We build packing lines for sacks and cartons and need a four-axis palletizing robot arm to put at their ends, 300 a year.
Our control cabinet, floor plates and grippers exist already; the arm has to fit them.

1. Carry 120 kg, gripper included, out to 2,400 mm from the turning axis. The load stays level throughout.
2. At 1.8 m from the axis, the gripper face must work from 0.3 m to 1.5 m above the floor. Pallets stand all round, so the arm turns ±180°.
3. Speeds: at least 120°/s turning, 90°/s for each arm motion and 250°/s at the gripper. Loads land within ±0.5 mm of the taught place.
4. Grippers bolt to ISO 9409-1-125-6-M10. They need one 8 mm air hose, and 24 V with six signals.
5. Floor plates have M20 anchors at (±257, ±172) and (±190, ±250) mm from the axis, and 10 mm dowels at (±190, ±220).
6. The cabinet gives three-phase 380 V, 10 kVA, through two rectangular size 10B connectors.
7. Dusty halls with washing nearby: IP54. The cell is fenced and nobody enters while the arm runs.
8. If control fails at full speed and load, each arm motion and the turning must still be stopped mechanically. Whatever is spent in such a stop can be replaced on site.
9. Mass at most 1,100 kg. Ready to ship, it fits 1.8 m long, 1.1 m wide and 1.8 m high.
10. Works cost at most €14,000 without cabinet.
11. The maker is a mid-sized machine builder with turning, milling, grinding, gear cutting, sheet work, welding and painting. It buys from foundries for iron, steel and light alloys, forges, extruders, plastics moulders, heat treaters and drive suppliers.

# The design

**1. Arm lengths from the reach**

The lower arm is 1,000 mm and the forearm 1,100. I never let them open beyond 150°, because the linkages that follow lose their leverage near a straight line. At 150° shoulder and wrist are √(1,000² + 1,100² + 2 · 1,000 · 1,100 · cos 30°) = 2,029 mm apart. The shoulder stands 208 forward of the turning axis and the gripper 168 beyond the wrist, so the reach is 2,405 mm.

The shoulder is 560 above the floor. At 1.8 m out, with the lower arm 23° forward and the forearm 20° up, the gripper face is at 560 + 920 + 376 − 195 = 1,661 mm. At 56° forward and 57° down it is at 560 + 559 − 923 − 195 = 1 mm.

**2. Keeping the load level without another motor**

Two rods and a triangle on the elbow form parallelograms from turret to wrist. The alternative is a toothed belt through both arms. The forearm is about 105 deep at the wrist, so a pulley could have some 45 mm radius. The payload's 120 · 9.81 · 0.168 = 198 N m would pull 4.4 kN in a belt that stretches. The rods work on 230 mm levers, of which at least 77 mm is effective, so an iron bar carries 2.6 kN. The linkage has open nip points, which the fenced cell allows.

The rear rod is cranked 54 mm sideways, so that it passes the shoulder motor when the arm leans fully forward into its buffer.

**3. The elbow's motor stays at the shoulder**

A servo and reducer at the elbow weigh about 70 kg and would add 70 · 9.81 · 1.0 = 690 N m to the shoulder. Only 540 N m is spare there. I therefore drive the forearm from the turret by a 305 mm crank and a parallel link. The two drives face each other on the shoulder axis. They share one reducer size and one servo, which serves the cost aim.

**4. What each axis needs and gets**

- **Turning:** about 1,340 kg m² at full reach, taken to 2.44 rad/s in 0.8 s, needs 4.1 kN m; the drive peaks at 4.9. Gears of 27 and 97 teeth and a 34.86 reducer make 125:1, which is 140°/s at 2,920 rpm.
- **Shoulder:** holding takes about 3,040 N m at full lean. The servo gives 26 · 162 · 0.85 = 3,580 N m and 110°/s.
- **Elbow:** about 1,860 N m with the forearm level, against 26 · 139 · 0.85 = 3,070 N m and 120°/s. The level wrist keeps the gripper's 168 mm offset out of this sum.
- **Gripper:** 690 N m peak brings a 120 kg load of 1.2 by 1.0 m, about 24 kg m², to 300°/s in 24 · 5.24 / 690 = 0.2 s.

Every servo has a holding brake and an absolute encoder.

**5. Leads through the middle of the turning axis**

The turning reducer is hollow and its motor stands beside it. Eleven leads and the air hose, a 30 mm bundle, rise through a 42 mm acetal liner. They lie free for at least 0.68 m, so 180° twists them 265° a metre; the cable is rated for 360. A loop outside the turret would have to wrap round the base and would be exposed. In the arms the leads pass through the pivot axes, so their length hardly changes.

**6. A full turn that still ends at a stop**

A fixed post and a fixed dog would lose their own widths from the turn. Here the turret's dog swings a lever on the base against one of two posts, and contact comes at ±181°.

A runaway carries ½ · 1,340 · 2.44² = 4,000 J, too much for a buffer in this space. The dog is therefore a steel plate that bends. Its root, 20 by 60, yields at 345 · 20 · 60² / 4 = 6.2 kN m. On an arm of about 151 mm that is 41 kN at the lever, and 98 mm of bending takes the 4,000 J. A drive that still pushes isn't in this sum: its 4.9 kN m uses up over half of the dog's 41 · 0.227 = 9.3 kN m, and the bending would more than double, beyond what that arm can give. Shoulder and elbow end on polyurethane blocks.

**7. Iron castings, because mass allows and cost demands**

Base, turret, arms, crank, link, triangle, rods and wrist housing are sand-cast ductile iron. Aluminium would be lighter, but the mass limit doesn't need it and it is less than half as stiff. Welded boxes need many cut pieces and long welding 300 times a year; patterns pay back sooner.

Casting asks for 1.5° draft, rounded edges and cores that can be held and emptied. The lower arm is a box 130 wide and 195 deep at mid-length, with 12 mm walls. The shoulder reducer's 9,310 N m would stress it to 9.31 · 10⁶ / 371,000 = 25 MPa, so stiffness and sound casting govern.

Each rod is two halves with a doweled flange. Every half is then a short casting with one eye and one flange to machine.

**8. Passive pivots without play**

Elbow, wrist, link, triangle and rods run on pairs of tapered roller bearings. Shims under the elbow and wrist pins, and ground spacers elsewhere, set the preload. Plain bushes are cheaper, but their clearance would add up along the linkage and reach the gripper.

**9. Folded for the truck**

The arm folds back over its base. A strut props the forearm on the lower arm, and four bolted feet widen the stance from 548 to 824 mm. Both come off for work.

**Making**

- Castings: stress relieved, milled and bored, painted with the fits masked. Both arms are bored on a long bed, the second side from datums cut with the first.
- Pivot pins and tool flange: turned from 42CrMo4; pin seats ground.
- Centre gear and pinion: 16MnCr5, hobbed and case hardened.
- Brackets, covers, shims, lever and dog: laser cut. The dog is cut along the rolling direction and its cut edges are tempered.
- Feet and strut: sawn and laser-cut steel, welded.
- Bought: servos, reducers, bearings, seals, buffers, connectors, cable.

**Assembly and service**

1. Join turret, dog and hollow reducer; set them on the base; fit the cable tube.
2. Fit feet, buffers, brackets and the turning motor.
3. Lower crank with link, then the lower arm, between the cheeks; fit reducers, motor plates and servos from outside.
4. Set the forearm over the elbow, push in its pins with shims, and pin the link to its tail.
5. Build the wrist on the bench and pin it on; add the upper rod, the triangle and the rear rod, in that order.
6. Pull in the harness, close the covers, fill with grease, zero the axes; fold the arm and fit the strut.

Elbow and wrist are greased through their pins. After a crash into the turning stop, replace dog, lever, their screws and the buffer, then inspect posts and reducers.

**Check against the brief**

- 120 kg held level: met on the estimated holding torques above, with 15 % to spare at the shoulder. Reach: met, 2,405 mm.
- Working height at 1.8 m: met, from the floor to 1.66 m. Turn: met, ±180°.
- Speeds: met, 140, 110, 120 and 300°/s. The turning reducer's bearing carries an estimated 6.2 of its 8.8 kN m at rest, so ramps at long reach stay at 0.8 s.
- ±0.5 mm: to be tested.
- Gripper face: met, with bolt holes, register, pin hole and the standard's 160 mm rim. A 146 mm rim would hold the bolts too, but fall 14 mm short of the standard. Air and signals: met, by an 8 mm hose and eight poles for 24 V, 0 V and six signals. Floor plates: met, with 22 mm anchor bores and 10 mm dowel holes at the places given. Connectors: met, two of size 10B.
- 10 kVA: to be tested on the real cycle; the servos together are rated above it. Turning alone ends its ramp at 4.1 · 2.44 = 10 kW, so the overlap of the ramps must be worked out and kept to what the cabinet bears.
- IP54: to be tested; the pivots have lip seals and close-fitting caps, the drives O-rings and the electrical covers gaskets.
- Mechanical stops: missed where the two arms close on each other or open too far. Those buffers catch an overrun at teaching speed only, and the controller's guard of that angle is lost when control fails, so before release these stops must be made to take full speed and load, with spent parts replaceable on site. The energy that reaches them, and buffers and seats that fit between the arms, have to be worked out. At the ends of turning, shoulder and elbow travel: to be tested. One dog must be bent in a type test, and the buffers need the supplier's curve. Against a drive that still pushes, the turning stop is missed: dog, lever and posts must be strengthened, or the buyer must confirm that the cabinet cuts the torque without the controller. The hardest crash may mark the shoulder bearing; its load must be worked out from that curve, and the buffer softened or the reducer's exchange on site proven.
- Mass: to be weighed; the budget is 930 kg.
- Shipping size: met, about 1.60 by 0.96 by 1.53 m.
- Cost: not costed; quotes and shop hours must be set against the €14,000 before release. Shared drives, iron castings and rods instead of another servo serve it.

Two more points stand. At the drives' full peak the wrist housing may yield locally beside the upper rod's pin, and the crank beside its hub. A torque cap can fail with the controller, so strength at that peak is missed, and before release both castings must be thickened there until they bear it. The walls have to be worked out from the local stresses. The crank's hub sits between its reducer and the lower arm, 2 mm away, so a thicker hub moves the elbow's drive outward. Servo length and reducer hole patterns suit these housings and must be agreed with the suppliers. The model doesn't yet have the changes required before release: it still has the stops between the two arms that take teaching speed only, the turning stop without the strength for a drive that still pushes, and the wrist housing and crank without the thickening.

design.py (build123d, millimetres) builds the pieces and their assembly, and ends with product, the parts list, where each made piece names the folder of its shop programs. Its other words: bodies: what moves as one, the first standing still; joins: how the copies of a body hold; joints: a tree, each at 0 in the pose drawn; loose: taken away before the rest moves; loops: pins that close a linkage; couples: gears, screws, belts and cables; cables: drawn only; order: each copy with the way it comes from, and how far; show: about six seconds of the product at work; stands: false if it is held, hung or bolted down; mounted: what a wall, door or bench holds; yearly: how many are made in a year; spec: the ratings, loads, sizes and flows of such a product; drives: what moves each axis; tools: tool points with their payload; unit: two parts of one bought reducer or screw; tolerances: datums, sizes and fits that matter, by piece. Part 1 of 4:

FILE: design.py
"""Four-axis palletizing robot, 120 kg at 2400 mm, folded on its transport feet.

Each link is drawn from its first pivot: x along it, y across it, z toward the side that carries the levelling rods.
Its linkage is open, so it runs inside a guarded cell.
"""
import math
from collections import namedtuple
from functools import partial

from build123d import *


# Skeleton
SHOULDER = (208, 560)  # forward of axis 1, above the floor
ARM_L, FORE_L, CRANK_L, LEVER_L = 1000, 1100, 305, 230
REAR_LEVER, FRONT_LEVER = 151.5, 40.5  # the two levers of the triangle, degrees above forward
TOOL_X, TOOL_DROP = 168, 195  # tool face from the wrist pivot
LEAN, DROOP = 38.5, 24.5
LEAN_STOPS, DROOP_STOPS = (-41, 86), (-21, 120.5)  # where the buffers of axes 2 and 3 touch

# Foundry and shop
DRAFT_ANGLE = 1.5
DRAFT = math.tan(math.radians(DRAFT_ANGLE))
EYE = "eye"  # marks a circle that an outline wraps round
LEAD = 0.5  # lead-in of seats and shaft ends
EDGE, CAST_EDGE = 0.5, 1  # break of the edges that a hand meets, on machined and on cast faces
PRESS, SLIP, WIDE_SLIP, PINNED_SLIP = 0.05, 0.04, 0.1, 0.16  # on the shaft's diameter; the last two on registers over 200, and on those beside a dowel
RING_FIT = 0.03  # N7 seats of bought rings; their journals, and the m6 dowels, are drawn at the nominal size
PITCH = {3: 0.5, 4: 0.7, 5: 0.8, 6: 1, 8: 1.25, 10: 1.5, 12: 1.75, 16: 2}
CLEAR = {3: 3.4, 4: 4.5, 5: 5.5, 6: 6.6, 8: 9, 10: 11, 12: 13.5, 16: 17.5}
HEAD = {3: 5.5, 4: 7, 5: 8.5, 6: 10, 8: 13, 10: 16, 12: 18, 16: 24}
SOCKET = {3: 2.5, 4: 3, 5: 4, 6: 5, 8: 6, 10: 8, 12: 10, 16: 14}
SUNK_SOCKET = {3: 2, 4: 2.5, 6: 4, 8: 5, 10: 6}
DOWEL_D, DOWEL_L = 10, 24
SPOT = 2  # depth of a spot face in a cast surface
CORD, GROOVE_W, GROOVE_H = 2, 2.8, 1.5  # O-rings in face grooves


def polar(r, angle):
    return r * math.cos(math.radians(angle)), r * math.sin(math.radians(angle))


def circle_of(r, count, start=0.0):
    return [polar(r, start + 360 * k / count) for k in range(count)]


def corners_of(x, y):
    return [(sx * x, sy * y) for sy in (-1, 1) for sx in (-1, 1)]


def oblong(x0, y0, x1, y1, r):
    return [(x0, y0, r), (x1, y0, r), (x1, y1, r), (x0, y1, r)]


def slot(a, b, width):
    return [(*a, width / 2, EYE), (*b, width / 2, EYE)]


def both_sides(side):
    return [*side, *((-x, y, r) for x, y, r in reversed(side))]


class Ring(namedtuple("Ring", "bore od width")):
    @property
    def seat(self):
        return self.od - RING_FIT


# Bearings and seals (bore, outside, width)
ROD_BEARING, ROD_SEAL = Ring(25, 47, 15), Ring(35, 42, 4)  # 32005
HUB_BEARING, HUB_SEAL = Ring(40, 62, 15), Ring(50, 62, 5)  # 32908
LINK_BEARING, LINK_SEAL = Ring(40, 68, 19), Ring(45, 52, 4)  # 32008
ELBOW_BEARING, ELBOW_SEAL = Ring(60, 95, 23), Ring(70, 100, 8)  # 32012
WRIST_BEARING, WRIST_SEAL = Ring(45, 75, 20), Ring(55, 80, 8)  # 32009
GEAR_BEARING, TUBE_SEAL = Ring(70, 90, 10), Ring(60, 80, 8)  # 61814
CUP_WIDTH = {ROD_BEARING: 11.5, HUB_BEARING: 12, LINK_BEARING: 14.5, ELBOW_BEARING: 17.5, WRIST_BEARING: 15.5}  # ISO 355
SPACER_T, SHIM_T, RETAINER_T, PIVOT_GAP = 3, 1, 6, 2  # spacers are ground and shims chosen to preload each pair; drawn at their mean
ABUTMENT_D = {ROD_BEARING: 30, HUB_BEARING: 45, LINK_BEARING: 46}  # what bears on a cone's small end stays inside its cage
CAGE_ROOM, ROD_CAGE_ROOM = 4, 3  # free beyond the small end
SEAL_GAP, SEAL_SUNK, EYE_PAD, EYE_LAND = 3, 0.5, 3, 5  # elbow and wrist: a seal on its shoulder, from the cone and under the faced pad; height and width of that pad
SEAL_LEAD, SEAL_LEAD_L = 1.5, 4  # cone on the shank of their pins, which opens the lip as the pin goes in
DATUM_D, CORE_PLUG_H = 25, 5  # bored through both floors of an eye with its first seat, to centre the second; then plugged
CUP_BANDS = (0.02, 0.05)  # position of an eye's two cups: they tilt the rollers by under 2 minutes of arc
NIPPLE_D, NIPPLE_THREAD, GREASE_D, OUTLET_D, GREASE_WELL_D = 6, 8, 5, 6.5, 10

# Polyurethane buffers: length, width, height, screw, half the distance of the screws, height of their seats, depth of their threads
Buffer = namedtuple("Buffer", "length width height screw pitch seat thread")
BLOCK, APRON_BLOCK = Buffer(50, 40, 25, 6, 13, 6, 13), Buffer(125, 70, 40, 8, 35, 10, 17)
ARM_BLOCK, CRANK_BLOCK = Buffer(100, 40, 60, 8, 28, 10, 17), Buffer(75, 40, 40, 6, 20, 6, 13)  # they give half their height and still cover their screws
STUD_BUFFER_D, STUD_BUFFER_H = 32, 10  # axis 1: they cushion the lever and then bottom, so that the stop dog takes a runaway

# Base
PLATE_X, PLATE_Y, PLATE_T, CORNER_OUT, CORNER_X, CORNER_Y = 270, 260, 26, 14, 160, 135
CONE_R, CONE_TOP_R, CONE_Z, NECK_R, NECK_Z = 255, 205, 130, 144, 186  # the heads of the reducer case's screws pass the neck
BOX_X, BOX_Y, BOX_Z = -274, 128, 128
HATCH_Y, HATCH_Z, HATCH_H = 104, 75, 72  # opening behind the connector plate
TUNNEL_Y, GROMMET_X, GROMMET_T, GROMMET_GRIP, LEAD_GRIP, SLIT = 50, -122, 15, 1.5, 0.5, 0.15
GROMMET_OUTLINE = oblong(*(side * (half + GROMMET_GRIP) for side in (-1, 1) for half in (TUNNEL_Y, HATCH_H / 2)), 8 + GROMMET_GRIP)
# Leads from the base: diameter, place in the socket, lane and row in the grommet, place in the bundle
Lead = namedtuple("Lead", "d socket lane row x y")
LEADS = {"power 1": Lead(11, -78, -36, 9, -9.5, -2), "encoder 1": Lead(6, 57, 18, 9, -10, 6.5), "power 2": Lead(11, -78, -36, -9, -1, -9.5), "encoder 2": Lead(6, 36, 18, -9, 7.5, -9.5),
         "power 3": Lead(11, -36, 0, -9, -2, 7.5), "encoder 3": Lead(6, 57, 36, -9, 6, 10.5), "power 4": Lead(8, -57, -18, 9, 10.5, -3.5), "encoder 4": Lead(6, 78, 36, 9, -0.5, -1),
         "air": Lead(8, 36, 0, 9, 10, 4.5), "earth": Lead(4, -57, -18, -9, 4, -3.5), "backup": Lead(3, 68, 27, 22, -8.5, 10.5), "tool": Lead(5, 46, 9, 22, 4, 2)}
BUNDLE_D, BEND_STEP, FIXED_BEND_R = 30, 45, 42
LOOP_Z, LOOP_R, LOOP_BEARINGS = 176, 60, (210, 15, 345, 40, 50, 50, 65, 65, 35)  # slack loop in the well, from the cable tube down: the way of each bend
CEILING_Z = 121
SLEEVE_HOLES, ANCHOR_HOLES, BASE_DOWELS = corners_of(190, 250), corners_of(257, 172), corners_of(190, 220)
ANCHOR_D, SLEEVE_D = 22, 28  # for M20 anchors
FOOT_X, FOOT_Y, FOOT_SIZE, FOOT_L, FOOT_WALL, FOOT_R, FOOT_CAP_T = 264, 276, 80, 124, 6, 9, 4
TAB_T, TAB_L, TAB_R, TAB_HOLES = 8, 76, 10, [(0, 30), (0, 58)]
GUSSET_T, GUSSET_X, GUSSET_L, GUSSET_H = 6, 28, 70, 42
LEVER_PIVOT, LEVER_Z, LEVER_H, LEVER_SWING = (-174, 0), 140, 24.4, 34
LEVER_SIDE = [(41, 9.5, 10), (71, 23, 8)]  # waist and barb: once swung, its head lies square between dog and buffer
LEVER_OUTLINE = [(0, 0, 17, EYE), *((x, -y, r) for x, y, r in LEVER_SIDE), (105, 0, 5), *LEVER_SIDE[::-1]]
LEVER_PIN_D, LEVER_PIN_L, LEVER_PIN_SUNK, LEVER_BOSS_Z = 16, 40, 15, 104
ZERO1 = (-204, -8)  # a 10 pin through the turret's lug finds the base at zero, with the lever swung aside
POST_X, POST_Y, POST_Z = -251, 68, 174  # y: the face that carries the buffer
POST_W, POST_T, POST_TOP_W, POST_TOP_T = 44, 38, 30, 28
ARROWS = [[(-42, 0, 1.5), (-16, -11, 1.5), (-16, 11, 1.5)], [(-6, -8, 1.5), (6, -8, 1.5), (0, 12, 1.5)], [(16, -11, 1.5), (42, 0, 1.5), (16, 11, 1.5)]]  # cast pointers of axes 1 and 4
ARROW_H, BASE_ARROWS, WRIST_ARROWS = 1.5, (0, -170), (128, -70)
PANEL_W, PANEL_H, PANEL_T, EARTH_STUD = 246, 94, 4, (0, -26)
EARTH_BOSS, EARTH_BOSS_DEPTH, EARTH_SPOT_D = (92, -26), 40, 14  # inside the connector box
GASKET_T, GASKET_GAP, LIMITER_D = 6, 4, 10  # foam, squeezed by a third down to steel sleeves
PANEL_SCREWS, SOCKET_Y, SOCKET_SCREWS, SOCKET_CUTOUT = corners_of(114, 30), 57, corners_of(41.5, 16), (66, 35, 3)  # housings of size 10B
SOCKET_GASKET_T, SOCKET_GAP, INSERT_L = 1.2, 1, 18
BOARD_W, BOARD_H, BOARD_T, BOARD_HOLES, STANDOFF_L, STANDOFF_STUD = 48, 68, 1.6, corners_of(19, 29), 8, 5
BOARD_PLUG, HOLDER_HOLES = (14, 0), [(2, 23.25), (-10, -23.25)]

# Axis 1
CASE1_Z, CASE1_T, CASE1_D, CASE1_TOP = 232, 18, 284, 288
CASE1_SCREWS, CARRIER1_SCREWS, CARRIER1_DOWEL = circle_of(158, 14, 270 + 6), circle_of(100, 12), polar(90, 15)
INLET_ANGLE, INLET_Z, INLET_R, INLET_RING_D = 255, 172, 126, 8  # grease goes in at the neck and rises through reducer and gears to the plugs in the deck
INLET_L, RISER_L = NECK_R - INLET_R + 2, NECK_Z - INLET_Z + 3
PILOT1_D, PILOT_H = 140, 6
TUBE_D, TUBE_BORE, TUBE_L, TUBE_SCREWS = 60, 52, 178, circle_of(41, 4, 45)
LINER_BORE, LINER_PLAY, LINER_FLANGE_T, LINER_BELOW, LINER_MOUTH = 42, 0.3, 8, 4, 3  # keeps the leads off the tube's steel
MODULE, PINION_TEETH, GEAR_TEETH, BACKLASH = 2, 27, 97, 0.1
GEAR_Z, GEAR_W, GEAR_HUB, GEAR_SCREWS = 300, 22, 38, circle_of(53, 6)
GEAR_SEAT_D = GEAR_BEARING.od + RING_FIT  # G7
PINION_L, PINION_W, PINION_WELL_D = 74, 26, 66
MOTOR1_ANGLE, MOTOR1_Z = 213, 382
MOTOR1 = polar(MODULE * (PINION_TEETH + GEAR_TEETH) / 2, MOTOR1_ANGLE)
RATIO1, RATIO2, RATIO3, RATIO4 = 34.86, 162, 139, 57

# Servos: flange square, pilot, screw circle, screw, shaft, shaft length, key width, key height, key length, front bearing, shaft seal
Servo = namedtuple("Servo", "size pilot circle screw shaft reach key_w key_h key_l bearing seal")
BIG, SMALL = Servo(144, 130, 165, 10, 28, 58, 8, 7, 36, Ring(35, 72, 17), Ring(35, 47, 5)), Servo(96, 80, 100, 6, 19, 40, 6, 6, 22, Ring(25, 47, 12), Ring(25, 35, 5))
REAR_BEARING, BEARING_Z = Ring(20, 47, 14), 2
SERVO_PILOT_H = 4  # the shaft seal lies flush in the pilot, and keeps the reducer's grease from winding and brake
SHAFT_STEP = 10  # the shaft's shoulder stands out from the flange
BIG_FLANGE, BIG_STATOR, BIG_BRAKE, BIG_ENCODER = 16, 166, 210, 246
SMALL_FLANGE, SMALL_STATOR, SMALL_BRAKE, SMALL_ENCODER = 10, 92, 118, 144
TIE_SCREWS = circle_of(70, 4, 57)

# Turret
DRUM_R, DRUM_TOP, DECK_R, DECK_Z, TUBE_BOSS_Z = 175, 312, 150, 340, 356
CHEEK_IN, CHEEK_OUT, CHEEK_R, CHEEK_TOP = 113, 166, 148, 708
LUG = tuple(s + d for s, d in zip(SHOULDER, polar(LEVER_L, REAR_LEVER)))
CHEEK_FRONT = [(2, 309, 3), (140, 309, 200), (284, 319, 4), (*SHOULDER, CHEEK_R, EYE)]
NEAR_CHEEK = [*CHEEK_FRONT, (*LUG, 35, EYE), (2, 585, 220)]
FAR_CHEEK = [*CHEEK_FRONT, (2, CHEEK_TOP - 1, 5)]
LIFT_EYES, LIFT_Z, LIFT_SPOT_D = [(121, -134), (22, 135)], 704, 36  # threads for two eye bolts DIN 580 M16, 63 across, from which the folded robot hangs nearly level
CHEEK_HOLE, CHEEK_HOLE_D = (250, 374), 42
APRON_R = 80  # where the forward buffer meets the lower arm, from its axis
HAUNCH_AT, HAUNCH_TILT, HAUNCH_R, HAUNCH_T = (288, 388), 21, 60, 24  # blends the apron's front into the near cheek, which the lower arm bends sideways
HAUNCH = [(-8, -14, 3), (HAUNCH_R + 8, -14, 3), (HAUNCH_R + 8, -1, 3), (-1, -1, HAUNCH_R), (-1, HAUNCH_R + 8, 3), (-8, HAUNCH_R + 8, 3)]
STOP_Y, ANVIL_IN = 90, 69  # the middle of the buffers inside either cheek, and the inner edge of their seats
LEDGE = [(-52, 0, 3), (52, 0, 3), (52, 8, 5), (34, 24, 20), (-36, 51, 10), (-52, 40, 10)]  # seat of the rear buffer of axis 2, on the near cheek
# Seats of the buffers of axis 3, on the far cheek: middle, tilt, outline
ANVILS = [((30, 372), 0, oblong(-40, -38, 40, 0, 2)), ((323, 464), -24, [(-40, -48, 8), (12, -48, 8), (40, -16, 8), (40, 0, 2), (-40, 0, 2)])]
DOG_X, DOG_Z, DOG_T, DOG_L, DOG_W = 217, 142, 20, 238, 60  # stop dog of axis 1; the heights below count from its tip
DOG_SIDE = [(12, 0, 2), (12, 26, 20), (25, 58, 60), (25, 118, 300), (DOG_W / 2, 173, 100), (DOG_W / 2, DOG_L, 3)]  # it bends along the upper taper
DOG_SCREWS, DOG_PAD_X = [(-13, 220), (13, 220)], 320
DOG_PLAY, DOG_GUIDE_PLAY, DOG_GUIDE_Z, DOG_LIP_T, DOG_LIP_Z = 1, 2, 264, 13, 256  # a lip and the floor of the chin's well keep it in its plane
DOG_SLOT_SIDE = [(76, 82, 3), (DOG_W / 2 + DOG_PLAY, 146, 100), (DOG_W / 2 + DOG_PLAY, DOG_L + 30, 3)]  # its socket fans out to where the bending ends
BRACKET_X, BRACKET_W, BRACKET_H, BRACKET_IN, BRACKET_L = 49, 74, 70, 116, 48
BRACKET_T, BRACKET_R, BRACKET_HOLES = 6, 6, [(-16, 32), (16, 32)]
BRACKET_THREADS = [(-26, 58), (-9, 58), (26, 58), (-26, 46)]
ZERO_X, ZERO_H, ZERO_T, ZERO_D = (2, 80), 26, 45, 6  # tabs for the zeroing pins of axes 2 and 3
ZERO_R, CRANK_ZERO_LEAN = CHEEK_R + ZERO_H / 2, 15  # a pin finds the lower arm when that stands upright, and the crank when it leans back so far
ZERO_LUG = (238, 274)
DECK_PLUGS = [(-50, 72), (86, -23)]  # air and old grease leave above the teeth
CLIP_X, CLIP_Y, CLIP_BORE, CLIP_WALL, CLIP_EAR = 132, 46, 17, 3, 7  # cable clips on the deck
CONDUIT_D, WRIST_CLIP_BORE = 25, 14
CLIP_SCREWS = [(CLIP_X, y + bore / 2 + CLIP_WALL + CLIP_EAR) for y, bore in ((-CLIP_Y, CLIP_BORE), (CLIP_Y, CLIP_BORE), (0, CONDUIT_D))]
HOLD_Z, HOLD_Y, HOLD_W, HOLD_L, HOLD_H = (393, 412), -54, 36, 52, 66  # two clips grip the whole bundle on axis 1; place and sizes of their bracket
HOLD_ARM_L, HOLD_ARM_H, HOLD_HOLES = 38, 40, [(0, 22), (0, 42)]
BAY_AT, BAY_W, BAY_L, BAY_DEPTH, BAY_LEAD, BUSH_D = (146, -194), 68, 76, 32, (24, 24), 10  # battery bay in the far cheek
COVER_W, COVER_L, COVER_SCREWS = 92, 114, corners_of(34, 47)

# Axes 2 and 3; depths count from the middle plane
OUTPUT_Y, CASE2_Y, CASE2_SEAT, CARRIER2_END = 68, 87, 146.5, 197
CASE2_D, CASE2_FLANGE_D, CASE2_T, CASE2_SPIGOT_D, CARRIER2_END_D = 255, 295, 22, 206, 186  # body and flange of an RV-380N
PLATE_SCREWS, CASE2_SCREWS = circle_of(119, 16, 11.25), circle_of(137.5, 24)  # motor plate to reducer; reducer to cheek
CASE2_Z, CASE2_THREAD = CASE2_SEAT + CASE2_T, 22
RECESS_D, NOTCH_D = CASE2_FLANGE_D + 2, 20  # the near flange is let into its cheek; two notches blunt the ends of the recess's wall
NOTCHES = [polar(RECESS_D / 2, angle) for angle in (101, -29)]
HOLDING_HOLES = CASE2_SCREWS[:15] + CASE2_SCREWS[17:]  # drilled through to hold the turret on the mill; the two over an anvil stay blind
OUTPUT_R, OUTPUT_HUB_R, OUTPUT_PILOT_D, OUTPUT_RING_D = 78, 99, 90, 180
OUTPUT_SCREWS = [polar(OUTPUT_R, 120 * k + a) for k in range(3) for a in (-30, -10, 10, 30)]  # twelve M16 grip 14 kN m
OUTPUT_DOWEL, OUTPUT_THREAD = polar(OUTPUT_R, 60), 31
MOTOR_PLATE_R, MOTOR_PLATE_T, MOTOR_BOSS_R, MOTOR_BOSS_H, MOTOR_PLATE_H = 147, 16, 106, 46, 50
GREASE_PLUGS, PLUG_D = [(0, 85), (0, -85)], 10

# Lower arm
ARM_HALF, ARM_WALL, ARM_HUB_WALL, ARM_TAPER = 65, 12, 39, (130, 380)  # the walls thicken toward the hub
ARM_FRONT = [(470, -120), (870, -96)]
ARM_OUTLINE = [(0, 0, 120, EYE), (*ARM_FRONT[0], 600), (*ARM_FRONT[1], 300), (ARM_L, 0, 73, EYE), (470, 75, 3000), (130, 86, 200)]
HEEL_SEAT = (820, 39)  # floor of the trough in the arm's back that the forearm's heel swings into
HEEL_TROUGH = [(715, 125, 5), (715, 82, 5), (775, HEEL_SEAT[1], 20), (865, HEEL_SEAT[1], 20), (935, 82, 5), (935, 125, 5)]
ARM_ROOM = [(104, -104, 30), (*ARM_FRONT[0], 600), (*ARM_FRONT[1], 300), (935, -85, 30), (935, HEEL_SEAT[1], 30), (775, HEEL_SEAT[1], 20), (715, 74, 40),
            (470, 75, 300), (330, 64, 300), (104, 71, 30)]
LINK_RELIEF = slot((282, 117), (268, 146), 100)  # for the drive link's eye when the arms fold
ARM_SLOT = slot((650, -14), (746, -14), 59)
ARM_VENTS = (687, 748)  # oval holes in the front wall
ARM_STOP, ARM_PAD_X, ARM_PAD_H, ARM_CLAMP_X, ARM_STRUT_X = (185, 30), 783, 8, 539, 416  # the stop is the middle of its lug's face
ARM_EYE_HALF, ARM_LUG_TOP, ARM_ZERO_DEPTH = ARM_HALF + EYE_PAD, 108, 20

# Crank and drive link
CRANK_MID, CRANK_HALF, CRANK_RIB, CRANK_HOLES = -83, 13, 27, [(160, 0), (225, 0)]
FAR_OUT = CRANK_HALF - CRANK_MID - OUTPUT_Y  # the far drive stands further out than the near one
LINK_MID, LINK_HALF, LINK_EYE_R, LINK_EYE_HALF, LINK_RING_T = -35, 25, 45, 27, 6
LINK_SHANK_D, LINK_SHANK_L, LINK_SCREWS = 50, 54, circle_of(39, 6)
LINK_FLANGE_R, LINK_FLANGE_T, LINK_PIN_SCREWS = 39, 10, circle_of(32, 6)
LINK_OUTLINE = [(0, 0, 42, EYE), (190, -4, 600), (500, -2, 900), (800, -39, 500), (925, -30, 100), (ARM_L, 0, 42, EYE),
                (900, 38, 300), (700, 50, 1500), (240, 50, 900), (70, 37, 150)]
LINK_POCKETS = [slot((180, 21), (500, 24), 30), [(570, 0, 14), (800, -29, 400), (888, -23, 14), (888, 29, 14), (700, 40, 1000), (570, 40, 14)]]
LINK_HOLES = [(820, -11), (849, -9), (190, 22), (220, 22)]  # threads for slings

# Forearm
FORE_HALF, FORE_WALL, FORK_IN, FORK_FACE = 52, 9, 71, 106
FORE_EYE_HALF = FORE_HALF + EYE_PAD
FORE_BELLY = [(230, 36), (1000, -42.3)]
FORE_BACK = [(330, 152, 3000), (45, 184, 230)]
FORE_OUTLINE = [(-CRANK_L, 0, 42, EYE), (-220, -48.8, 30), (-155, -12.8, 60), (-110, 34, 40), (*FORE_BELLY[0], 200), (FORE_L, 0, 52.2, EYE), *FORE_BACK]
FORE_ROOM = [(-24, 86, 20), (40, 90, 40), (*FORE_BELLY[0], 60), (1050, -47.4, 20), (1050, 59, 20), FORE_BACK[0], (110, 176.7, 150), (-24, 142, 24)]  # the tail is solid
FORK_GAP = [(-125, -110, 10), (205, -110, 10), (205, 37, 6), (35, 88, 70), (-40, 82, 70), (-125, 12, 10)]
# Bulge of each fork cheek: depth, boss radius, front end, its lower and upper edge, crest, rear corner
FORK_ROWS = [(50, 74.5, 390, 24, 139, 178, (-90, 123)), (58, 74, 335, 30, 143, 174, (-87, 119)), (80, 73, 292, 35, 120, 147, (-76, 101)),
             (92, 71.5, 275, 37, 100, 119, (-63, 88)), (104, 69, 260, 39, 76, 84, (-50, 74))]
# Hollow of each bulge: depth, then its corners
FORK_HOLLOW = [(36, (0, 108), (222, 48), (352, 40), (352, 134), (50, 166)), (66, (12, 106), (222, 52), (295, 45), (295, 121), (60, 147)),
               (86, (70, 90), (222, 54), (255, 50), (255, 88), (84, 105))]
FORE_SLOTS = [slot((467, 87), (556, 75), 46), slot((850, 33), (928, 23), 46)]
FORE_POCKET, FORE_POCKET_DEPTH = [(-138, 42, 12), (-120, 42, 12), (-92, 66, 12), (-98, 100, 12), (-144, 80, 12)], 20
TAIL_DIMPLE, TAIL_DIMPLE_DEPTH = slot((-154, 14), (-146, 18), 12), 4
FORE_LUG = [(239, 34.5), (293, 13)]  # seat of the two fold buffers
FORE_CLAMP_X, FORE_STRUT_X = 800, 620
TAIL_BREAK_X = -180  # the edge break of the tail ends where the tool holder would meet the step
ELBOW_FLANGE_R, ELBOW_FLANGE_T, ELBOW_SCREWS = 60, 13, circle_of(49, 10)
WRIST_FLANGE_R, WRIST_FLANGE_T, WRIST_SCREWS = 51, 12, circle_of(42, 8)
ELBOW_JACKS, WRIST_JACKS = circle_of(49, 2, -18), circle_of(42, 2, 22.5)  # M6 threads by which the pins are pushed out
WRIST_NIPPLE = (0, 16)
PAD_H, POCKET_H = 2, 5  # pads on the arms, pockets in the rods

# Triangle and levelling rods
TRIANGLE_MID, TRIANGLE_HALF, HUB_R, HUB_HALF, HUB_SCREWS = 183, 18, 52, 23, circle_of(45, 6, 40)
REAR_PIVOT, FRONT_PIVOT = polar(LEVER_L, REAR_LEVER), polar(LEVER_L, FRONT_LEVER)
HUB_RIB_D, HUB_NECK_R, ROD_DOWEL_X = 57, 26, 11
TRIANGLE_WINDOW = [(-4, -18, 10), (149, 135, 9), (-200, 102, 18)]
ROD_HALF, ROD_EYE_R, EYE_HALF, EYE_LIP, CAP_T, ROD_SCREWS = 18, 33, 22, 7, 4, circle_of(27.7, 4, 20)
ROD_SHANK_D, ROD_FLANGE_T, ROD_FLANGE_HALF, ROD_EAR = 30, 14, 21, 20
UPPER_MID, REAR_MID = (TRIANGLE_MID + side * (TRIANGLE_HALF + PIVOT_GAP + EYE_HALF) for side in (-1, 1))
Rod = namedtuple("Rod", "length offset flange outline pockets")
UPPER_ROD = Rod(FORE_L / 2, 0, 40, [(0, 0, 30, EYE), (50, -19, 60), (545, -19, 2), (545, 19, 2), (50, 19, 60)],
                [slot((70, 0), (235, 0), 23), slot((309, 0), (482, 0), 23)])
REAR_ROD = Rod(ARM_L / 2, 54, 37, [(0, 0, 31, EYE), (105, 35, 150), (495, 35, 2), (495, 73, 2), (85, 73, 280)],
               [[(52, 23, 14, EYE), (103, 43, 150), (212, 54, 11, EYE), (92, 65, 150)], slot((272, 54), (443, 54), 22)])

# Wrist
WRIST_HALF, WRIST_IN, WRIST_FACE, WRIST_NOSE = 90, 58, 92, 273
HORN_FACE = UPPER_MID - EYE_HALF - PIVOT_GAP
HORN_IN, HORN_TAPER = 60, (-55, -5)  # the near wall thickens inward between these heights, since the rod pulls beside the horn
WRIST_OUTLINE = [(0, 0, 54, EYE), (68, -113, 12), (280, -113, 4), (280, -78, 4), (203, 15, 130), (*FRONT_PIVOT, 30, EYE), (118, 36, 92)]
MOTOR4_PAD_R, MOTOR4_Y, CASE4_Y, CASE4_T, CASE4_D, CASE4_R, OUTPUT4_Y = 66, -84, -131, 18, 124, 78, -170
CASE4_SCREWS, OUTPUT4_SCREWS, OUTPUT4_PILOT_D, OUTPUT4_DOWEL = circle_of(71, 16, 11.25), circle_of(32, 8, 22.5), 100, (-20, 0)
TOOL_R, TOOL_SCREWS, TOOL_PIN, TOOL_BORE = 80, circle_of(62.5, 6, 30), (62.5, 0), 80  # ISO 9409-1-125-6-M10

ZERO_PLATE_T, ZERO_KEY, ZERO_SLOT_L, ZERO_SLOT_DEPTH = 2, 4, 6, 3.5  # a 4 key enters plate and flange when axis 4 stands at zero
ZERO4_X, ZERO_SCREWS = 4, [(0, 3.5), (0, -4.5)]
AIR_PORT, TOOL_PORT, PORT_D, COUPLING_L, WRIST_FILL, FILL_THREAD = (86, -38), (138, -48), 16, 29, (TOOL_X, -95), 12
WELL_HALF, WELL_Y, WRIST_CLIP_AT, TOOL_SOCKET_L = 71, -88, (-86, 30), 15

# Transport strut and cable clamps
STRUT_D, STRUT_WALL, STRUT_T, STRUT_SCREW_X, SHOE_L, STRUT_OUT = 32, 3, 5, 33, 84, 300
CLAMP_SCREW_X, CLAMP_AXIS = 18, 24
CLAMP_PAD_L, CLAMP_PAD_HALF = 54, 9  # the pad under the heads of a clamp's screws is milled flat


def outline(corners, z=0.0, inset=0.0):
    """A face at height z, anticlockwise round corners (x, y, radius) and eyes (x, y, radius, EYE)."""
    sides = []
    for a, b in zip(corners, [*corners[1:], corners[0]]):
        ra, rb = (c[2] if EYE in c else 0 for c in (a, b))
        out = math.atan2(b[1] - a[1], b[0] - a[0]) - math.acos((ra - rb) / math.dist(a[:2], b[:2]))
        sides.append(Vector(math.cos(out), math.sin(out)))
    arcs = []
    for corner, before, after in zip(corners, [sides[-1], *sides], sides):
        turn, centre = math.atan2(before.cross(after).Z, before.dot(after)), Vector(*corner[:2], z)
        if EYE in corner:
            r, turn = corner[2] - inset, turn % math.tau
        else:
            r = max(corner[2] - inset, 1) if turn > 0 else -corner[2] - inset
            centre -= (before + after) * ((r + inset) / (1 + before.dot(after)))
        arcs.append([centre + way * r for way in (before, before.rotate(Axis.Z, math.degrees(turn) / 2), after)])
    edges = []
    for arc, following in zip(arcs, [*arcs[1:], arcs[0]]):
        edges += [Edge.make_three_point_arc(*arc), Edge.make_line(arc[2], following[0])]
    return Face(Wire(edges))


def drafted(corners, heights, widest=0.0, edge=0.0, inset=0.0, draft=DRAFT):
    """A cast body between two heights that narrows away from its widest plane, with rounded outer edges."""
    levels = sorted({*heights, *([widest] if min(heights) < widest < max(heights) else [])})
    body = Solid.make_loft([outline(corners, z, inset + draft * abs(z - widest)).outer_wire() for z in levels], ruled=True)
    if edge:
        body = body.fillet(edge, [e for z in heights if z != widest for e in body.edges().filter_by_position(Axis.Z, z - 0.01, z + 0.01)])
    return body


def slab(corners, half, edge=0.0, inset=0.0):
    return drafted(corners, (-half, half), edge=edge, inset=inset)


def recess(corners, face, depth):
    """A cast pocket with sloping sides in the face at that height."""
    out = math.copysign(1, face)
    return drafted(corners, (face + out, face - out * depth), widest=face + out, edge=3, draft=0.25)


def broken(profile):
    """A profile of (r, z) or (r, z, chamfer) as plain points."""
    points = []
    for k, (r, z, *size) in enumerate(profile):
        for other in (profile[k - 1], profile[(k + 1) % len(profile)]) if size else ():
            share = size[0] / math.dist((r, z), other[:2])
            points.append((r + (other[0] - r) * share, z + (other[1] - z) * share))
        points += [] if size else [(r, z)]
    return points


def half_section(profile):
    return Face(Wire.make_polygon([(r, 0, z) for r, z in broken(profile)]))


def spun(profile):
    return Solid.revolve(half_section(profile), 360, Axis.Z)


def cast_round(profile):
    """A cast body of revolution through (r, z) or (r, z, fillet)."""
    face = Face(Wire.make_polygon([(r, 0, z) for r, z, *_ in profile]))
    for r, z, *radius in profile:
        if radius:
            face = face.fillet_2d(radius[0], [face.vertices().sort_by_distance((r, 0, z))[0]])
    return Solid.revolve(face, 360, Axis.Z)


def boss(at, r, low, high, widest=0.0):
    """A round cast boss of radius r at its narrowest end."""
    levels = sorted({low, high, *([widest] if low < widest < high else [])})
    far = max(abs(z - widest) for z in levels)
    return Pos(*at) * spun([(0, low), *((r + DRAFT * (far - abs(z - widest)), z) for z in levels), (0, high)])


def faced_boss(at, r, low, high, stock, widest=0.0):
    """The same, with stock on the ends that are machined."""
    return boss(at, r - DRAFT * stock, low - stock * (low < widest), high + stock * (high > widest), widest)


def pad(place, length, half, height=PAD_H):
    """A cast pad on a wall that stands across the parting; place lies on its crest."""
    return place * Rot(90, 0, 0) * slab(oblong(-length / 2, -height - 5, length / 2, 0, 2), half)


def on_draft(place, y):
    """The place on a drafted face, y to one side of its crest."""
    return place * Pos(0, y, -DRAFT * abs(y)) * Rot(-math.copysign(DRAFT_ANGLE, y), 0, 0)


def on_wall(line, x, lift=PAD_H):
    """The place at x on a link's lower edge, with z pointing out of the wall."""
    (x0, y0), (x1, y1) = line
    slope = math.atan2(y1 - y0, x1 - x0)
    return Pos(x, y0 + (x - x0) * math.tan(slope)) * Rot(0, 0, math.degrees(slope)) * Rot(90, 0, 0) * Pos(0, 0, lift)


def places(face, points):
    return [face * Pos(*p) for p in points]


def top(z, at=(0, 0)):
    return Pos(*at, z)


def under(z, at=(0, 0)):
    return Pos(*at, z) * Rot(180, 0, 0)


def below(z, points):
    return [under(z, p) for p in points]


def cut(tool, *where):
    with Locations(*where):
        add(tool, mode=Mode.SUBTRACT)


def hole(d, depth):
    return spun([(0, 0), (d / 2, 0), (d / 2, -depth), (0, -depth)])


def tapped(d, depth):
    """A blind thread, with its core hole three pitches deeper."""
    core, end = (d - PITCH[d]) / 2, -depth - 3 * PITCH[d]
    return spun([(0, 0), (d / 2, 0), (d / 2, -depth), (core, -depth), (core, end), (0, end - core * math.tan(math.radians(20)))])


def drilled(d, depth):
    """A blind hole that ends in the drill's point."""
    return spun([(0, 0), (d / 2, 0), (d / 2, -depth), (0, -depth - 0.3 * d)])


def counterbored(d, depth):
    wide, sunk = HEAD[d] / 2 + 0.5, d + 0.5
    return spun([(0, 0), (wide, 0), (wide, -sunk), (CLEAR[d] / 2, -sunk), (CLEAR[d] / 2, -depth), (0, -depth)])


def countersunk(d, depth):
    return spun([(0, 0), (1.12 * d, 0), (CLEAR[d] / 2, CLEAR[d] / 2 - 1.12 * d), (CLEAR[d] / 2, -depth), (0, -depth)])


def seat(*steps):
    """A stepped bore of (diameter, depth) with a lead-in at its mouth."""
    profile, z = [(0, 0), (steps[0][0] / 2 + LEAD, 0)], -LEAD
    for d, depth in steps:
        profile, z = [*profile, (d / 2, z), (d / 2, -depth)], -depth
    return spun([*profile, (0, z)])


def rim_chamfer(r):
    """Breaks the edge of a round machined face."""
    return spun([(r - EDGE, 0), (r + EDGE, 0), (r + EDGE, -2 * EDGE)])


def edges_round(part, place):
    """The edges round the flat faces that lie level with that place."""
    level = Plane(place)
    return [edge for face in part.faces().filter_by(level) if level.contains(face.center(), 1e-3) for edge in face.outer_wire().edges()]


def mouth_chamfer(d):
    """Breaks the mouth of a hole in a cast face."""
    return spun([(0, 0), (d / 2 + CAST_EDGE, 0), (0, -d / 2 - CAST_EDGE)])


def dowel_hole(depth=DOWEL_L / 2 + 1):
    """A blind reamed hole, with the drilled hole that runs on under it."""
    r = DOWEL_D / 2
    return spun([(0, 0), (r + LEAD, 0), (r, -LEAD), (r, -depth), (r - 0.15, -depth), (r - 0.15, -depth - 2), (0, -depth - 2 - (r - 0.15) * math.tan(math.radians(20)))])


def sleeve(bore, od, z0, z1, edge=0.0):
    return [(r, z, edge) if edge else (r, z) for r, z in ((bore / 2, z0), (od / 2, z0), (od / 2, z1), (bore / 2, z1))]


def groove(ring_bore):
    return spun(sleeve(ring_bore + CORD - GROOVE_W, ring_bore + CORD + GROOVE_W, -GROOVE_H, 0))


def gear_outline(teeth):
    """Involute teeth of 20 degrees, the first on +x."""
    pitch_r, pressure = MODULE * teeth / 2, math.radians(20)
    base, root, tip = pitch_r * math.cos(pressure), pitch_r - 1.25 * MODULE, pitch_r + MODULE

    def half_angle(r):
        roll = math.acos(min(base / r, 1))
        return math.degrees((math.pi * MODULE / 2 - BACKLASH) / (2 * pitch_r) + math.tan(pressure) - pressure - math.tan(roll) + roll)

    flank, step, edges = (max(base, root), pitch_r, tip), 360 / teeth, []
    for k in range(teeth):
        for side in (-1, 1):
            edges.append(Edge.make_three_point_arc(*(polar(r, k * step + side * half_angle(r)) for r in flank)))
            if root < base:
                edges.append(Edge.make_line(*(polar(r, k * step + side * half_angle(r)) for r in (root, base))))
        edges.append(Edge.make_three_point_arc(*(polar(tip, k * step + side * half_angle(tip)) for side in (-1, 0, 1))))
        edges.append(Edge.make_three_point_arc(*(polar(root, k * step + a) for a in (half_angle(root), step / 2, step - half_angle(root)))))
    return Face(Wire(edges))


# ---- Castings: a skin, the room that the cores leave in it, and the machined piece

UPRIGHT = Rot(90, 0, 0)  # stands a side view up, its z toward the rods
PANEL = Location(Plane((BOX_X, 0, HATCH_Z), x_dir=(0, -1, 0), z_dir=(-1, 0, 0)))
FRAME_EARTH = PANEL * top(-EARTH_BOSS_DEPTH, EARTH_BOSS)
FEET = [Pos(x, y) * Rot(0, 0, 180 * (y > 0)) for x, y in corners_of(FOOT_X, FOOT_Y)]
CHEEKS = [UPRIGHT * top(0, SHOULDER) * Rot(0, turn, 0) for turn in (0, 180)]
DRIVES = [CHEEKS[0], CHEEKS[1] * top(FAR_OUT)]
ZERO_TABS = [cheek * top(CHEEK_IN + ZERO_T, (x, ZERO_R)) for cheek, x in zip(CHEEKS, ZERO_X)]
HOLDING_MOUTHS = [CHEEKS[1] * mouth for mouth in places(top(-CHEEK_IN), HOLDING_HOLES) + below(CHEEK_IN, HOLDING_HOLES)]  # between the cheeks
ZERO_TAB_MOUTHS, ZERO_LUG_MOUTHS = ZERO_TABS + [tab * under(-ZERO_T) for tab in ZERO_TABS], [top(ZERO_LUG[1], ZERO1), under(ZERO_LUG[0], ZERO1)]
ARM_ZERO, CRANK_ZERO = top(ARM_LUG_TOP, (ZERO_R, -ZERO_X[0])), Rot(0, 0, -CRANK_ZERO_LEAN) * top(CRANK_HALF - 2, (ZERO_R, ZERO_X[1]))
BRACKET = Pos(BRACKET_X, -BRACKET_IN, CHEEK_TOP) * Rot(0, 0, 180)
HOLD = Pos(-BUNDLE_D / 2 - CLIP_WALL - BRACKET_T, HOLD_Y, TUBE_BOSS_Z) * Rot(0, 0, -90)
DOG = Pos(DOG_X, 0, DOG_Z) * Location(Plane.YZ)
DOG_SCREW_SEATS = places(DOG * top(DOG_PAD_X - DOG_X), DOG_SCREWS)
BAY = CHEEKS[1] * top(CHEEK_OUT, BAY_AT) * Rot(0, 0, 90)
BOARD_FLOOR = BAY * top(-BAY_DEPTH, (-7, 0))
ARM_PAD, ARM_CLAMP = on_wall(ARM_FRONT, ARM_PAD_X, ARM_PAD_H), on_wall(ARM_FRONT, ARM_CLAMP_X)
ARM_STRUT = on_wall([(0, ARM_FRONT[0][1]), ARM_FRONT[0]], ARM_STRUT_X)
FORE_CLAMP, FORE_STRUT = on_wall(FORE_BELLY, FORE_CLAMP_X), on_wall(FORE_BELLY, FORE_STRUT_X)
AXIS4 = Pos(TOOL_X, 0) * Rot(-90, 0, 0)
WRIST_CLIP = AXIS4 * top(WELL_Y, WRIST_CLIP_AT) * Rot(0, 0, 90)
INLET, INLET_RISER = Rot(0, 0, INLET_ANGLE) * Pos(NECK_R - DRAFT * (INLET_Z - CONE_Z - PLUG_D), 0, INLET_Z) * Rot(0, 90, 0), polar(INLET_R, INLET_ANGLE)

# Seats of the buffers, each on its own piece
POST_FEET = [Pos(POST_X, 0, BOX_Z - 2) * Rot(0, 0, turn) * Pos(0, POST_Y) for turn in (0, 180)]
POST_BUFFERS = [on_draft(foot * UPRIGHT, LEVER_Z + LEVER_H / 2 - BOX_Z + 2) for foot in POST_FEET]
APRON = CHEEKS[0] * Rot(0, 0, 90 - LEAN_STOPS[1]) * Pos(APRON_R, ARM_FRONT[0][1] - APRON_BLOCK.height)
APRON_BUFFER = APRON * Rot(-90, 0, 0) * Rot(0, 0, 90)
LEDGE_AT = CHEEKS[0] * Rot(0, 0, 90 - LEAN_STOPS[0]) * Pos(*ARM_STOP) * Pos(0, ARM_BLOCK.height)
REAR_BUFFER = LEDGE_AT * top(STOP_Y) * UPRIGHT
ANVILS_AT = [Pos(*at) * Rot(0, 0, tilt) for at, tilt, _ in ANVILS]
CRANK_BUFFERS = [UPRIGHT * anvil * top(-STOP_Y) * Rot(-90, 0, 0) for anvil in ANVILS_AT]
CRANK_PADS = [Rot(0, 0, droop - 180) * Pos(*SHOULDER).inverse() * anvil * Pos(0, CRANK_BLOCK.height) for droop, anvil in zip(DROOP_STOPS, ANVILS_AT)]
FOLD_BUFFERS = [on_draft(on_wall(FORE_LUG, (FORE_LUG[0][0] + FORE_LUG[1][0]) / 2, 0), side * (BLOCK.width / 2 + 1)) for side in (-1, 1)]
HEEL_BUFFER = on_draft(Pos(*HEEL_SEAT) * Rot(-90, 0, 0), -FORE_HALF / 2)


def pair(x):
    return [(-x, 0), (x, 0)]


def buffer_screws(seats, size=BLOCK, z=0.0):
    return [place for face in seats for place in places(face * top(z), pair(size.pitch))]


def buffer_threads(seats, size=BLOCK):
    cut(tapped(size.screw, size.thread), *buffer_screws(seats, size))


def arrows(face):
    return [face * drafted(corners, (-1, ARROW_H), widest=-1, draft=0.15) for corners in ARROWS]

def stop_post():
    height = POST_Z - BOX_Z + 2
    with BuildPart() as post:
        loft([outline(oblong(-POST_W / 2, 0, POST_W / 2, POST_T, 5)), outline(oblong(-POST_TOP_W / 2, DRAFT * height, POST_TOP_W / 2, POST_TOP_T, 5), height)], ruled=True)
        fillet(post.edges().group_by(Axis.Z)[-1], 3)
    return post.part


def base_skin(stock=0.0):
    corner = [(PLATE_X, CORNER_Y, 12), (PLATE_X + CORNER_OUT, CORNER_Y + CORNER_OUT, 12), (PLATE_X + CORNER_OUT, PLATE_Y + CORNER_OUT, 10),
              (CORNER_X + CORNER_OUT, PLATE_Y + CORNER_OUT, 12), (CORNER_X, PLATE_Y, 12)]
    plan = [(sx * x, sy * y, r) for sx, sy in ((1, 1), (-1, 1), (-1, -1), (1, -1)) for x, y, r in corner[::sx * sy]]
    neck = NECK_R - DRAFT * (NECK_Z + stock - CONE_Z)
    with BuildPart() as skin:
        add(drafted(plan, (-stock, PLATE_T), widest=-stock, edge=2, inset=-DRAFT * stock))
        add(cast_round([(0, 10), (CONE_R, 10), (CONE_R, PLATE_T), (CONE_TOP_R, CONE_Z, 12), (NECK_R, CONE_Z, 12), (neck, NECK_Z + stock), (0, NECK_Z + stock)]))
        add(arrows(top(CONE_Z, BASE_ARROWS)))
        # connector box, with the posts and pads of the axis 1 stop
        add(drafted(oblong(BOX_X - 6, -BOX_Y - 3, -120, BOX_Y + 3, 9), (-stock, BOX_Z), widest=-stock, edge=4, inset=-DRAFT * stock))
        add([foot * stop_post() for foot in POST_FEET])
        add(drafted([(*LEVER_PIVOT, 18, EYE), (ZERO1[0], -ZERO1[1], 12, EYE), (*ZERO1, 12, EYE)], (BOX_Z - 4, LEVER_Z + stock), widest=BOX_Z - 4))
    return skin.part


def base_room():
    """The well under the reducer and the tunnel to the connector plate"""
    with BuildPart() as room:
        add(cast_round([(0, -40), (118, -40), (120, -4), (116, CEILING_Z - 3, 6), (64, CEILING_Z - 3, 6), (62, NECK_Z + 30), (0, NECK_Z + 30)]))
        with PolarLocations(0, 13, -144, 312):  # cored slots part the heavy cone into ribs
            add(UPRIGHT * slab([(90, -36, 8), (214, -36, 8), (188, 92, 10), (160, 92, 10), (158, -12, 6), (90, -12, 8)], 10, 5))
        for x, half in ((-60, TUNNEL_Y), (GROMMET_X - GROMMET_T, TUNNEL_Y), (-215, HATCH_Y), (BOX_X - 60, HATCH_Y)):
            with BuildSketch(Plane.YZ.offset(x)):
                with Locations((0, HATCH_Z)):
                    RectangleRounded(2 * half, HATCH_H, 8)
        loft(ruled=True)
        cut(drafted(oblong(-10, -16, 18, 9, 4), (-50, SPOT), widest=-50), FRAME_EARTH)
        cut(hole(28, BOX_Z - LEVER_BOSS_Z), top(BOX_Z, LEVER_PIVOT))
    return room.part


def make_base():
    with BuildPart() as base:
        add(base_skin())
        add(base_room(), mode=Mode.SUBTRACT)
        with Locations(PANEL):
            Box(2 * BOX_Y + 8, 2 * NECK_Z, 8, align=(Align.CENTER, Align.CENTER, Align.MIN), mode=Mode.SUBTRACT)
        chamfer([edge for face in (under(0), PANEL, top(NECK_Z)) for edge in edges_round(base, face)], EDGE)
        cut(tapped(6, 14), *places(PANEL, PANEL_SCREWS))
        cut(top(SPOT) * hole(EARTH_SPOT_D, SPOT) + tapped(6, 18), FRAME_EARTH)
        cut(seat((PILOT1_D, PILOT_H + 2)), top(NECK_Z))
        cut(hole(CLEAR[16], NECK_Z - CEILING_Z), *places(top(NECK_Z), CARRIER1_SCREWS))
        cut(hole(28, 6), *places(top(CEILING_Z), CARRIER1_SCREWS))
        cut(seat((38, SPOT)), *places(top(PLATE_T), ANCHOR_HOLES + SLEEVE_HOLES))
        cut(seat((ANCHOR_D, PLATE_T)), *places(top(PLATE_T - SPOT), ANCHOR_HOLES))
        cut(seat((SLEEVE_D, PLATE_T)), *places(top(PLATE_T - SPOT), SLEEVE_HOLES))
        cut(hole(DOWEL_D, PLATE_T) + mouth_chamfer(DOWEL_D), *places(top(PLATE_T), BASE_DOWELS))
        cut(hole(12, PLATE_T), *(p for foot in FEET for p in places(foot * top(PLATE_T), TAB_HOLES)))
        cut(seat((LEVER_PIN_D, LEVER_PIN_SUNK), (12, LEVER_Z - LEVER_BOSS_Z)), top(LEVER_Z, LEVER_PIVOT))
        cut(dowel_hole(), top(NECK_Z, CARRIER1_DOWEL), top(LEVER_Z, ZERO1))
        cut(hole(8, POST_T), *POST_BUFFERS)  # tapped through from outside
        cut(tapped(PLUG_D, FILL_THREAD) + drilled(GREASE_D, INLET_L), INLET)
        cut(drilled(OUTLET_D, RISER_L), top(NECK_Z, INLET_RISER))
    return base.part


def dog_socket():
    """Cored socket of the stop dog; it is open to the well behind, so that the dog tilts out past the base's cone."""
    rear, front, roof, low, high = DOG_X - DOG_GUIDE_PLAY, DOG_X + DOG_T, DOG_Z + DOG_L, CASE1_Z - 4, DOG_Z + DOG_L + 20
    section = [(rear, low, 1), (front, low, 1), (front, roof + 1, 1), (front - DOG_T / 2, roof + 1, 2), (front - DOG_T / 2, high, 2), (190, high, 2), (190, DOG_GUIDE_Z, 3), (rear, DOG_GUIDE_Z, 5)]
    with BuildPart() as socket:
        extrude(DOG * outline(both_sides(DOG_SLOT_SIDE)), 2 * DOG_T, both=True)
        extrude(UPRIGHT * outline(section), CHEEK_IN, both=True, mode=Mode.INTERSECT)
    return socket.part


def turret_skin(stock=0.0):
    mx, my = MOTOR1
    half = BIG.size / 2
    with BuildPart() as skin:
        add(cast_round([(0, CASE1_Z - stock), (DRUM_R, CASE1_Z - stock), (DRUM_R, DRUM_TOP, 3), (DECK_R, DRUM_TOP + 3, 3), (DECK_R, DECK_Z, 3),
                        (56, DECK_Z, 4), (54, TUBE_BOSS_Z, 3), (0, TUBE_BOSS_Z)]))
        # chin under the overhang of the cheeks
        loft([outline([(90, -y0, 10), (x, -y1, 16), (x, y1, 16), (90, y0, 10)], z) for z, x, y0, y1 in ((CASE1_Z + 4, 214, 132, 100), (DRUM_TOP - 14, 256, 136, 116), (DECK_Z - 2, 270, 138, 122))], ruled=True)
        add(UPRIGHT * slab(oblong(-217, ZERO_LUG[0], -165, ZERO_LUG[1], 5), 20, 3))  # zeroing lug
        add(UPRIGHT * drafted(NEAR_CHEEK, (CHEEK_IN, CHEEK_OUT), widest=CHEEK_IN, edge=1.5))
        add(UPRIGHT * drafted(FAR_CHEEK, (-CHEEK_OUT, -CHEEK_IN), widest=-CHEEK_IN, edge=1.5))
        add(CHEEKS[1] * faced_boss((0, 0), CHEEK_R, CHEEK_IN, CASE2_SEAT + FAR_OUT, stock))
        for cheek, x in zip(CHEEKS, ZERO_X):
            add(cheek * drafted(oblong(x - 15, CHEEK_R - 22, x + 15, CHEEK_R + ZERO_H, 4), (CHEEK_IN, CHEEK_IN + ZERO_T), widest=CHEEK_IN, edge=2))
        add(UPRIGHT * faced_boss(LUG, ROD_EYE_R - 2, CHEEK_OUT - 2, TRIANGLE_MID + TRIANGLE_HALF, stock))
        add(UPRIGHT * drafted(oblong(BRACKET_X - 36, 690, BRACKET_X + 36, CHEEK_TOP + 3.5, 2), (CHEEK_IN, CHEEK_OUT - 3), widest=CHEEK_IN))
        # apron between the cheeks with its haunch and the ledge of the forward buffer, the ledge of the rear one, and the anvils of axis 3
        add(UPRIGHT * slab([(218, 322, 5), (276, 322, 5), (302, 390, 5), (236, 390, 5)], CHEEK_IN + 2))
        add(UPRIGHT * top(CHEEK_IN, HAUNCH_AT) * Rot(0, 0, -HAUNCH_TILT) * Rot(0, 90, 0) * slab(HAUNCH, HAUNCH_T / 2, 3))
        add(APRON * drafted([(-64, -76, 5), (-24, -79, 5), (32, -14, 5), (32, 0, 2), (-44, 0, 5)], (-64, 64), draft=0))
        add(LEDGE_AT * drafted(LEDGE, (ANVIL_IN, CHEEK_IN + 2), draft=0))
        for anvil, (*_, corners) in zip(ANVILS_AT, ANVILS):
            add([UPRIGHT * anvil * drafted(corners, (-CHEEK_IN, -ANVIL_IN), draft=0), UPRIGHT * anvil * drafted(corners, (-CHEEK_IN - 28, -CHEEK_IN), widest=-CHEEK_IN)])
        # lip, side walls and screw pad of the stop dog's socket
        add(UPRIGHT * slab(oblong(DOG_X - 10, DOG_LIP_Z, DOG_X + DOG_T + DOG_LIP_T, DRUM_TOP, 3), 66, 2))
        add(drafted([(208, -48, 6), (244, -66, 4), (244, 66, 4), (208, 48, 6)], (DRUM_TOP, DOG_Z + DOG_L + 12), edge=2, draft=0))
        add(UPRIGHT * drafted(oblong(280, 344, DOG_PAD_X, 386, 4), (-30, 30), edge=2, draft=0))
        add(HOLD * drafted(oblong(-HOLD_W / 2 - 2, -2, HOLD_W / 2 + 2, HOLD_L + 2, 4), (DECK_Z - TUBE_BOSS_Z - 2, 0), draft=0))  # pad of the harness bracket
        cut(drafted(oblong(-BAY_W / 2, -BAY_L / 2, BAY_W / 2, BAY_L / 2, 6), (-BAY_DEPTH, 1), widest=1, edge=3), BAY)
        # neck and pad of the axis 1 motor
        with Locations(top(DRUM_TOP - 8, MOTOR1)):
            Cylinder(48, MOTOR1_Z - DRUM_TOP, align=(Align.CENTER, Align.CENTER, Align.MIN))
        extrude(outline(oblong(mx - half, my - half, mx + half, my + half, 16), MOTOR1_Z - 20), 20 + stock)
    return skin.part


def turret_room():
    """The gear chamber and the cored bores of the cheeks"""
    with BuildPart() as room:
        add(cast_round([(0, CASE1_Z - 50), (CASE1_D / 2 - 4, CASE1_Z - 50), (CASE1_D / 2 - 4, CASE1_TOP + 3, 4), (105, CASE1_TOP + 3, 4), (105, GEAR_Z + GEAR_W + 4, 3),
                        (28, GEAR_Z + GEAR_W + 4, 4), (28, TUBE_BOSS_Z + 2), (0, TUBE_BOSS_Z + 2)]))
        add(top(MOTOR1_Z + 10, MOTOR1) * hole(PINION_WELL_D, MOTOR1_Z + 16 - CASE1_TOP))
        add(UPRIGHT * slab([(172, 268, 12), (202, 268, 12), (204, DECK_Z + 8, 10), (166, DECK_Z + 8, 10)], 88, 5))  # well in the chin
        add(dog_socket())
        for side, cheek in zip((1, -1), CHEEKS):
            add(cheek * boss((0, 0), CASE2_D / 2 - 6, CHEEK_IN - 2, CHEEK_OUT + 40))
            add(UPRIGHT * boss(CHEEK_HOLE, CHEEK_HOLE_D / 2 - 1, *sorted((side * (CHEEK_IN - 2), side * (CHEEK_OUT + 32)))))
            add(UPRIGHT * drafted(slot((CHEEK_HOLE[0] - 40, CHEEK_HOLE[1]), CHEEK_HOLE, CHEEK_HOLE_D + 4), (side * ANVIL_IN, side * CHEEK_IN), draft=0))  # cable channel
    return room.part


def make_turret():
    with BuildPart() as turret:
        add(turret_skin())
        add(turret_room(), mode=Mode.SUBTRACT)
        cut(hole(110, 10), top(CHEEK_TOP + 10, (BRACKET_X, -(CHEEK_IN + CHEEK_OUT) / 2)))
        cut(seat((26, 4)), *places(top(DECK_Z), DECK_PLUGS))
        cut(hole(PLUG_D, 12), *places(top(DECK_Z - 4), DECK_PLUGS))
        eye_seat = spun([(0, 0), (LIFT_SPOT_D / 2, 0), (LIFT_SPOT_D / 2 + 6, 6), (0, 6)])
        cut(eye_seat + tapped(16, 28) + mouth_chamfer(16), *places(top(LIFT_Z), LIFT_EYES))
        # axis 1: reducer, centre gear, its bearing, which slides in and floats, and the seal of the cable tube
        bearing = GEAR_Z + GEAR_HUB - CASE1_Z
        cut(seat((CASE1_D, 40), (GEAR_SEAT_D, bearing + 1), (TUBE_SEAL.seat, bearing + TUBE_SEAL.width + 2), (TUBE_D + 4, TUBE_BOSS_Z + 1 - CASE1_Z)), under(CASE1_Z))
        cut(tapped(16, 30), *below(CASE1_Z, CASE1_SCREWS))
        cut(seat((BIG.pilot, 5)), top(MOTOR1_Z, MOTOR1))
        cut(hole(BIG.screw, 20), *places(top(MOTOR1_Z, MOTOR1), circle_of(BIG.circle / 2, 4, 45)))
        cut(mouth_chamfer(BIG.screw), *places(under(MOTOR1_Z - 20, MOTOR1), circle_of(BIG.circle / 2, 4, 45)))
        cut(rim_chamfer(DRUM_R), under(CASE1_Z))
        # axes 2 and 3
        cut(hole(RECESS_D, CHEEK_OUT - CASE2_SEAT), CHEEKS[0] * top(CHEEK_OUT))
        cut(hole(NOTCH_D, CHEEK_OUT - CASE2_SEAT), *places(CHEEKS[0] * top(CHEEK_OUT), NOTCHES))
        for drive, out in zip(DRIVES, (0, FAR_OUT)):
            cut(seat((CASE2_D, CASE2_SEAT + out - CHEEK_IN + 1)), drive * top(CASE2_SEAT))
            cut(tapped(10, CASE2_THREAD), *places(drive * top(CASE2_SEAT), CASE2_SCREWS))
        cut(hole(10 - PITCH[10], CASE2_SEAT + FAR_OUT - CHEEK_IN), *places(DRIVES[1] * top(CASE2_SEAT), HOLDING_HOLES), *places(CHEEKS[1] * top(-CHEEK_IN), HOLDING_HOLES))
        cut(mouth_chamfer(10 - PITCH[10]), *HOLDING_MOUTHS)
        cut(rim_chamfer(CHEEK_R), DRIVES[1] * top(CASE2_SEAT))
        cut([seat((ROD_SHANK_D, 2 * TRIANGLE_HALF + 2)), rim_chamfer(ROD_EYE_R - 2)], UPRIGHT * top(TRIANGLE_MID + TRIANGLE_HALF, LUG))
        cut(hole(ZERO_D, ZERO_T), *ZERO_TABS)
        cut(mouth_chamfer(ZERO_D), *ZERO_TAB_MOUTHS)
        cut(hole(DOWEL_D, ZERO_LUG[1] - ZERO_LUG[0]), ZERO_LUG_MOUTHS[0])
        cut(mouth_chamfer(DOWEL_D), *ZERO_LUG_MOUTHS)
        cut(tapped(8, 17), *places(BRACKET, BRACKET_HOLES))
        cut(countersunk(10, DOG_PAD_X - DOG_X - DOG_T), *DOG_SCREW_SEATS)
        buffer_threads([APRON_BUFFER], APRON_BLOCK)
        buffer_threads([REAR_BUFFER], ARM_BLOCK)
        buffer_threads(CRANK_BUFFERS, CRANK_BLOCK)
        # harness and battery
        cut(tapped(6, 12), *places(top(DECK_Z), CLIP_SCREWS), *places(HOLD, HOLD_HOLES), *places(BAY, COVER_SCREWS))
        cut(tapped(3, STANDOFF_STUD + 1), *places(BOARD_FLOOR, BOARD_HOLES))
        cut(hole(BUSH_D, CHEEK_OUT - CHEEK_IN), BAY * Pos(*BAY_LEAD))
    return turret.part


def pivot_depth(bearing, seal):
    return SEAL_SUNK + seal.width + SEAL_GAP + bearing.width


def pivot_eye(at, half, bearing, seal, stock):
    """Faced pads and cast pockets for two opposed seats; their floors shut the grease in, and the harness slot out."""
    r, depth = bearing.od / 2 - 10, pivot_depth(bearing, seal) + stock + 1
    add(faced_boss(at, seal.od / 2 + EYE_LAND, -half, half, stock))
    cut(spun([(0, 0), (r, 0), (r - 1, -depth), (0, -depth)]), top(half + stock, at), under(-half - stock, at))


def pivot_seats(at, half, bearing, seal):
    """Two opposed seats, each with a shoulder for its lip seal and one for its cup, on one datum bore."""
    depth = pivot_depth(bearing, seal)
    for face in (top(half, at), under(-half, at)):
        cut(rim_chamfer(seal.od / 2 + EYE_LAND), face)
        cut(seat((seal.seat, SEAL_SUNK + seal.width)), face)
        cut(seat((bearing.seat, SEAL_GAP + bearing.width), (bearing.od - 8, SEAL_GAP + bearing.width + CAGE_ROOM)), face * top(-SEAL_SUNK - seal.width))
        cut(hole(DATUM_D, half), face * top(-depth))


def clamp_pad(place):
    """The pad over a conduit clamp, as cast; its flanks slope, so that milling leaves no square edge."""
    plan, root = oblong(-CLAMP_PAD_L / 2, -CLAMP_PAD_HALF, CLAMP_PAD_L / 2, CLAMP_PAD_HALF, 5), PAD_H + 2
    flanks = place * drafted(plan, (-root, SPOT + 1), widest=-root, inset=CAST_EDGE - root, draft=1)
    return flanks & pad(place * top(SPOT), CLAMP_PAD_L + 2 * root, CLAMP_PAD_HALF + root, PAD_H + SPOT)
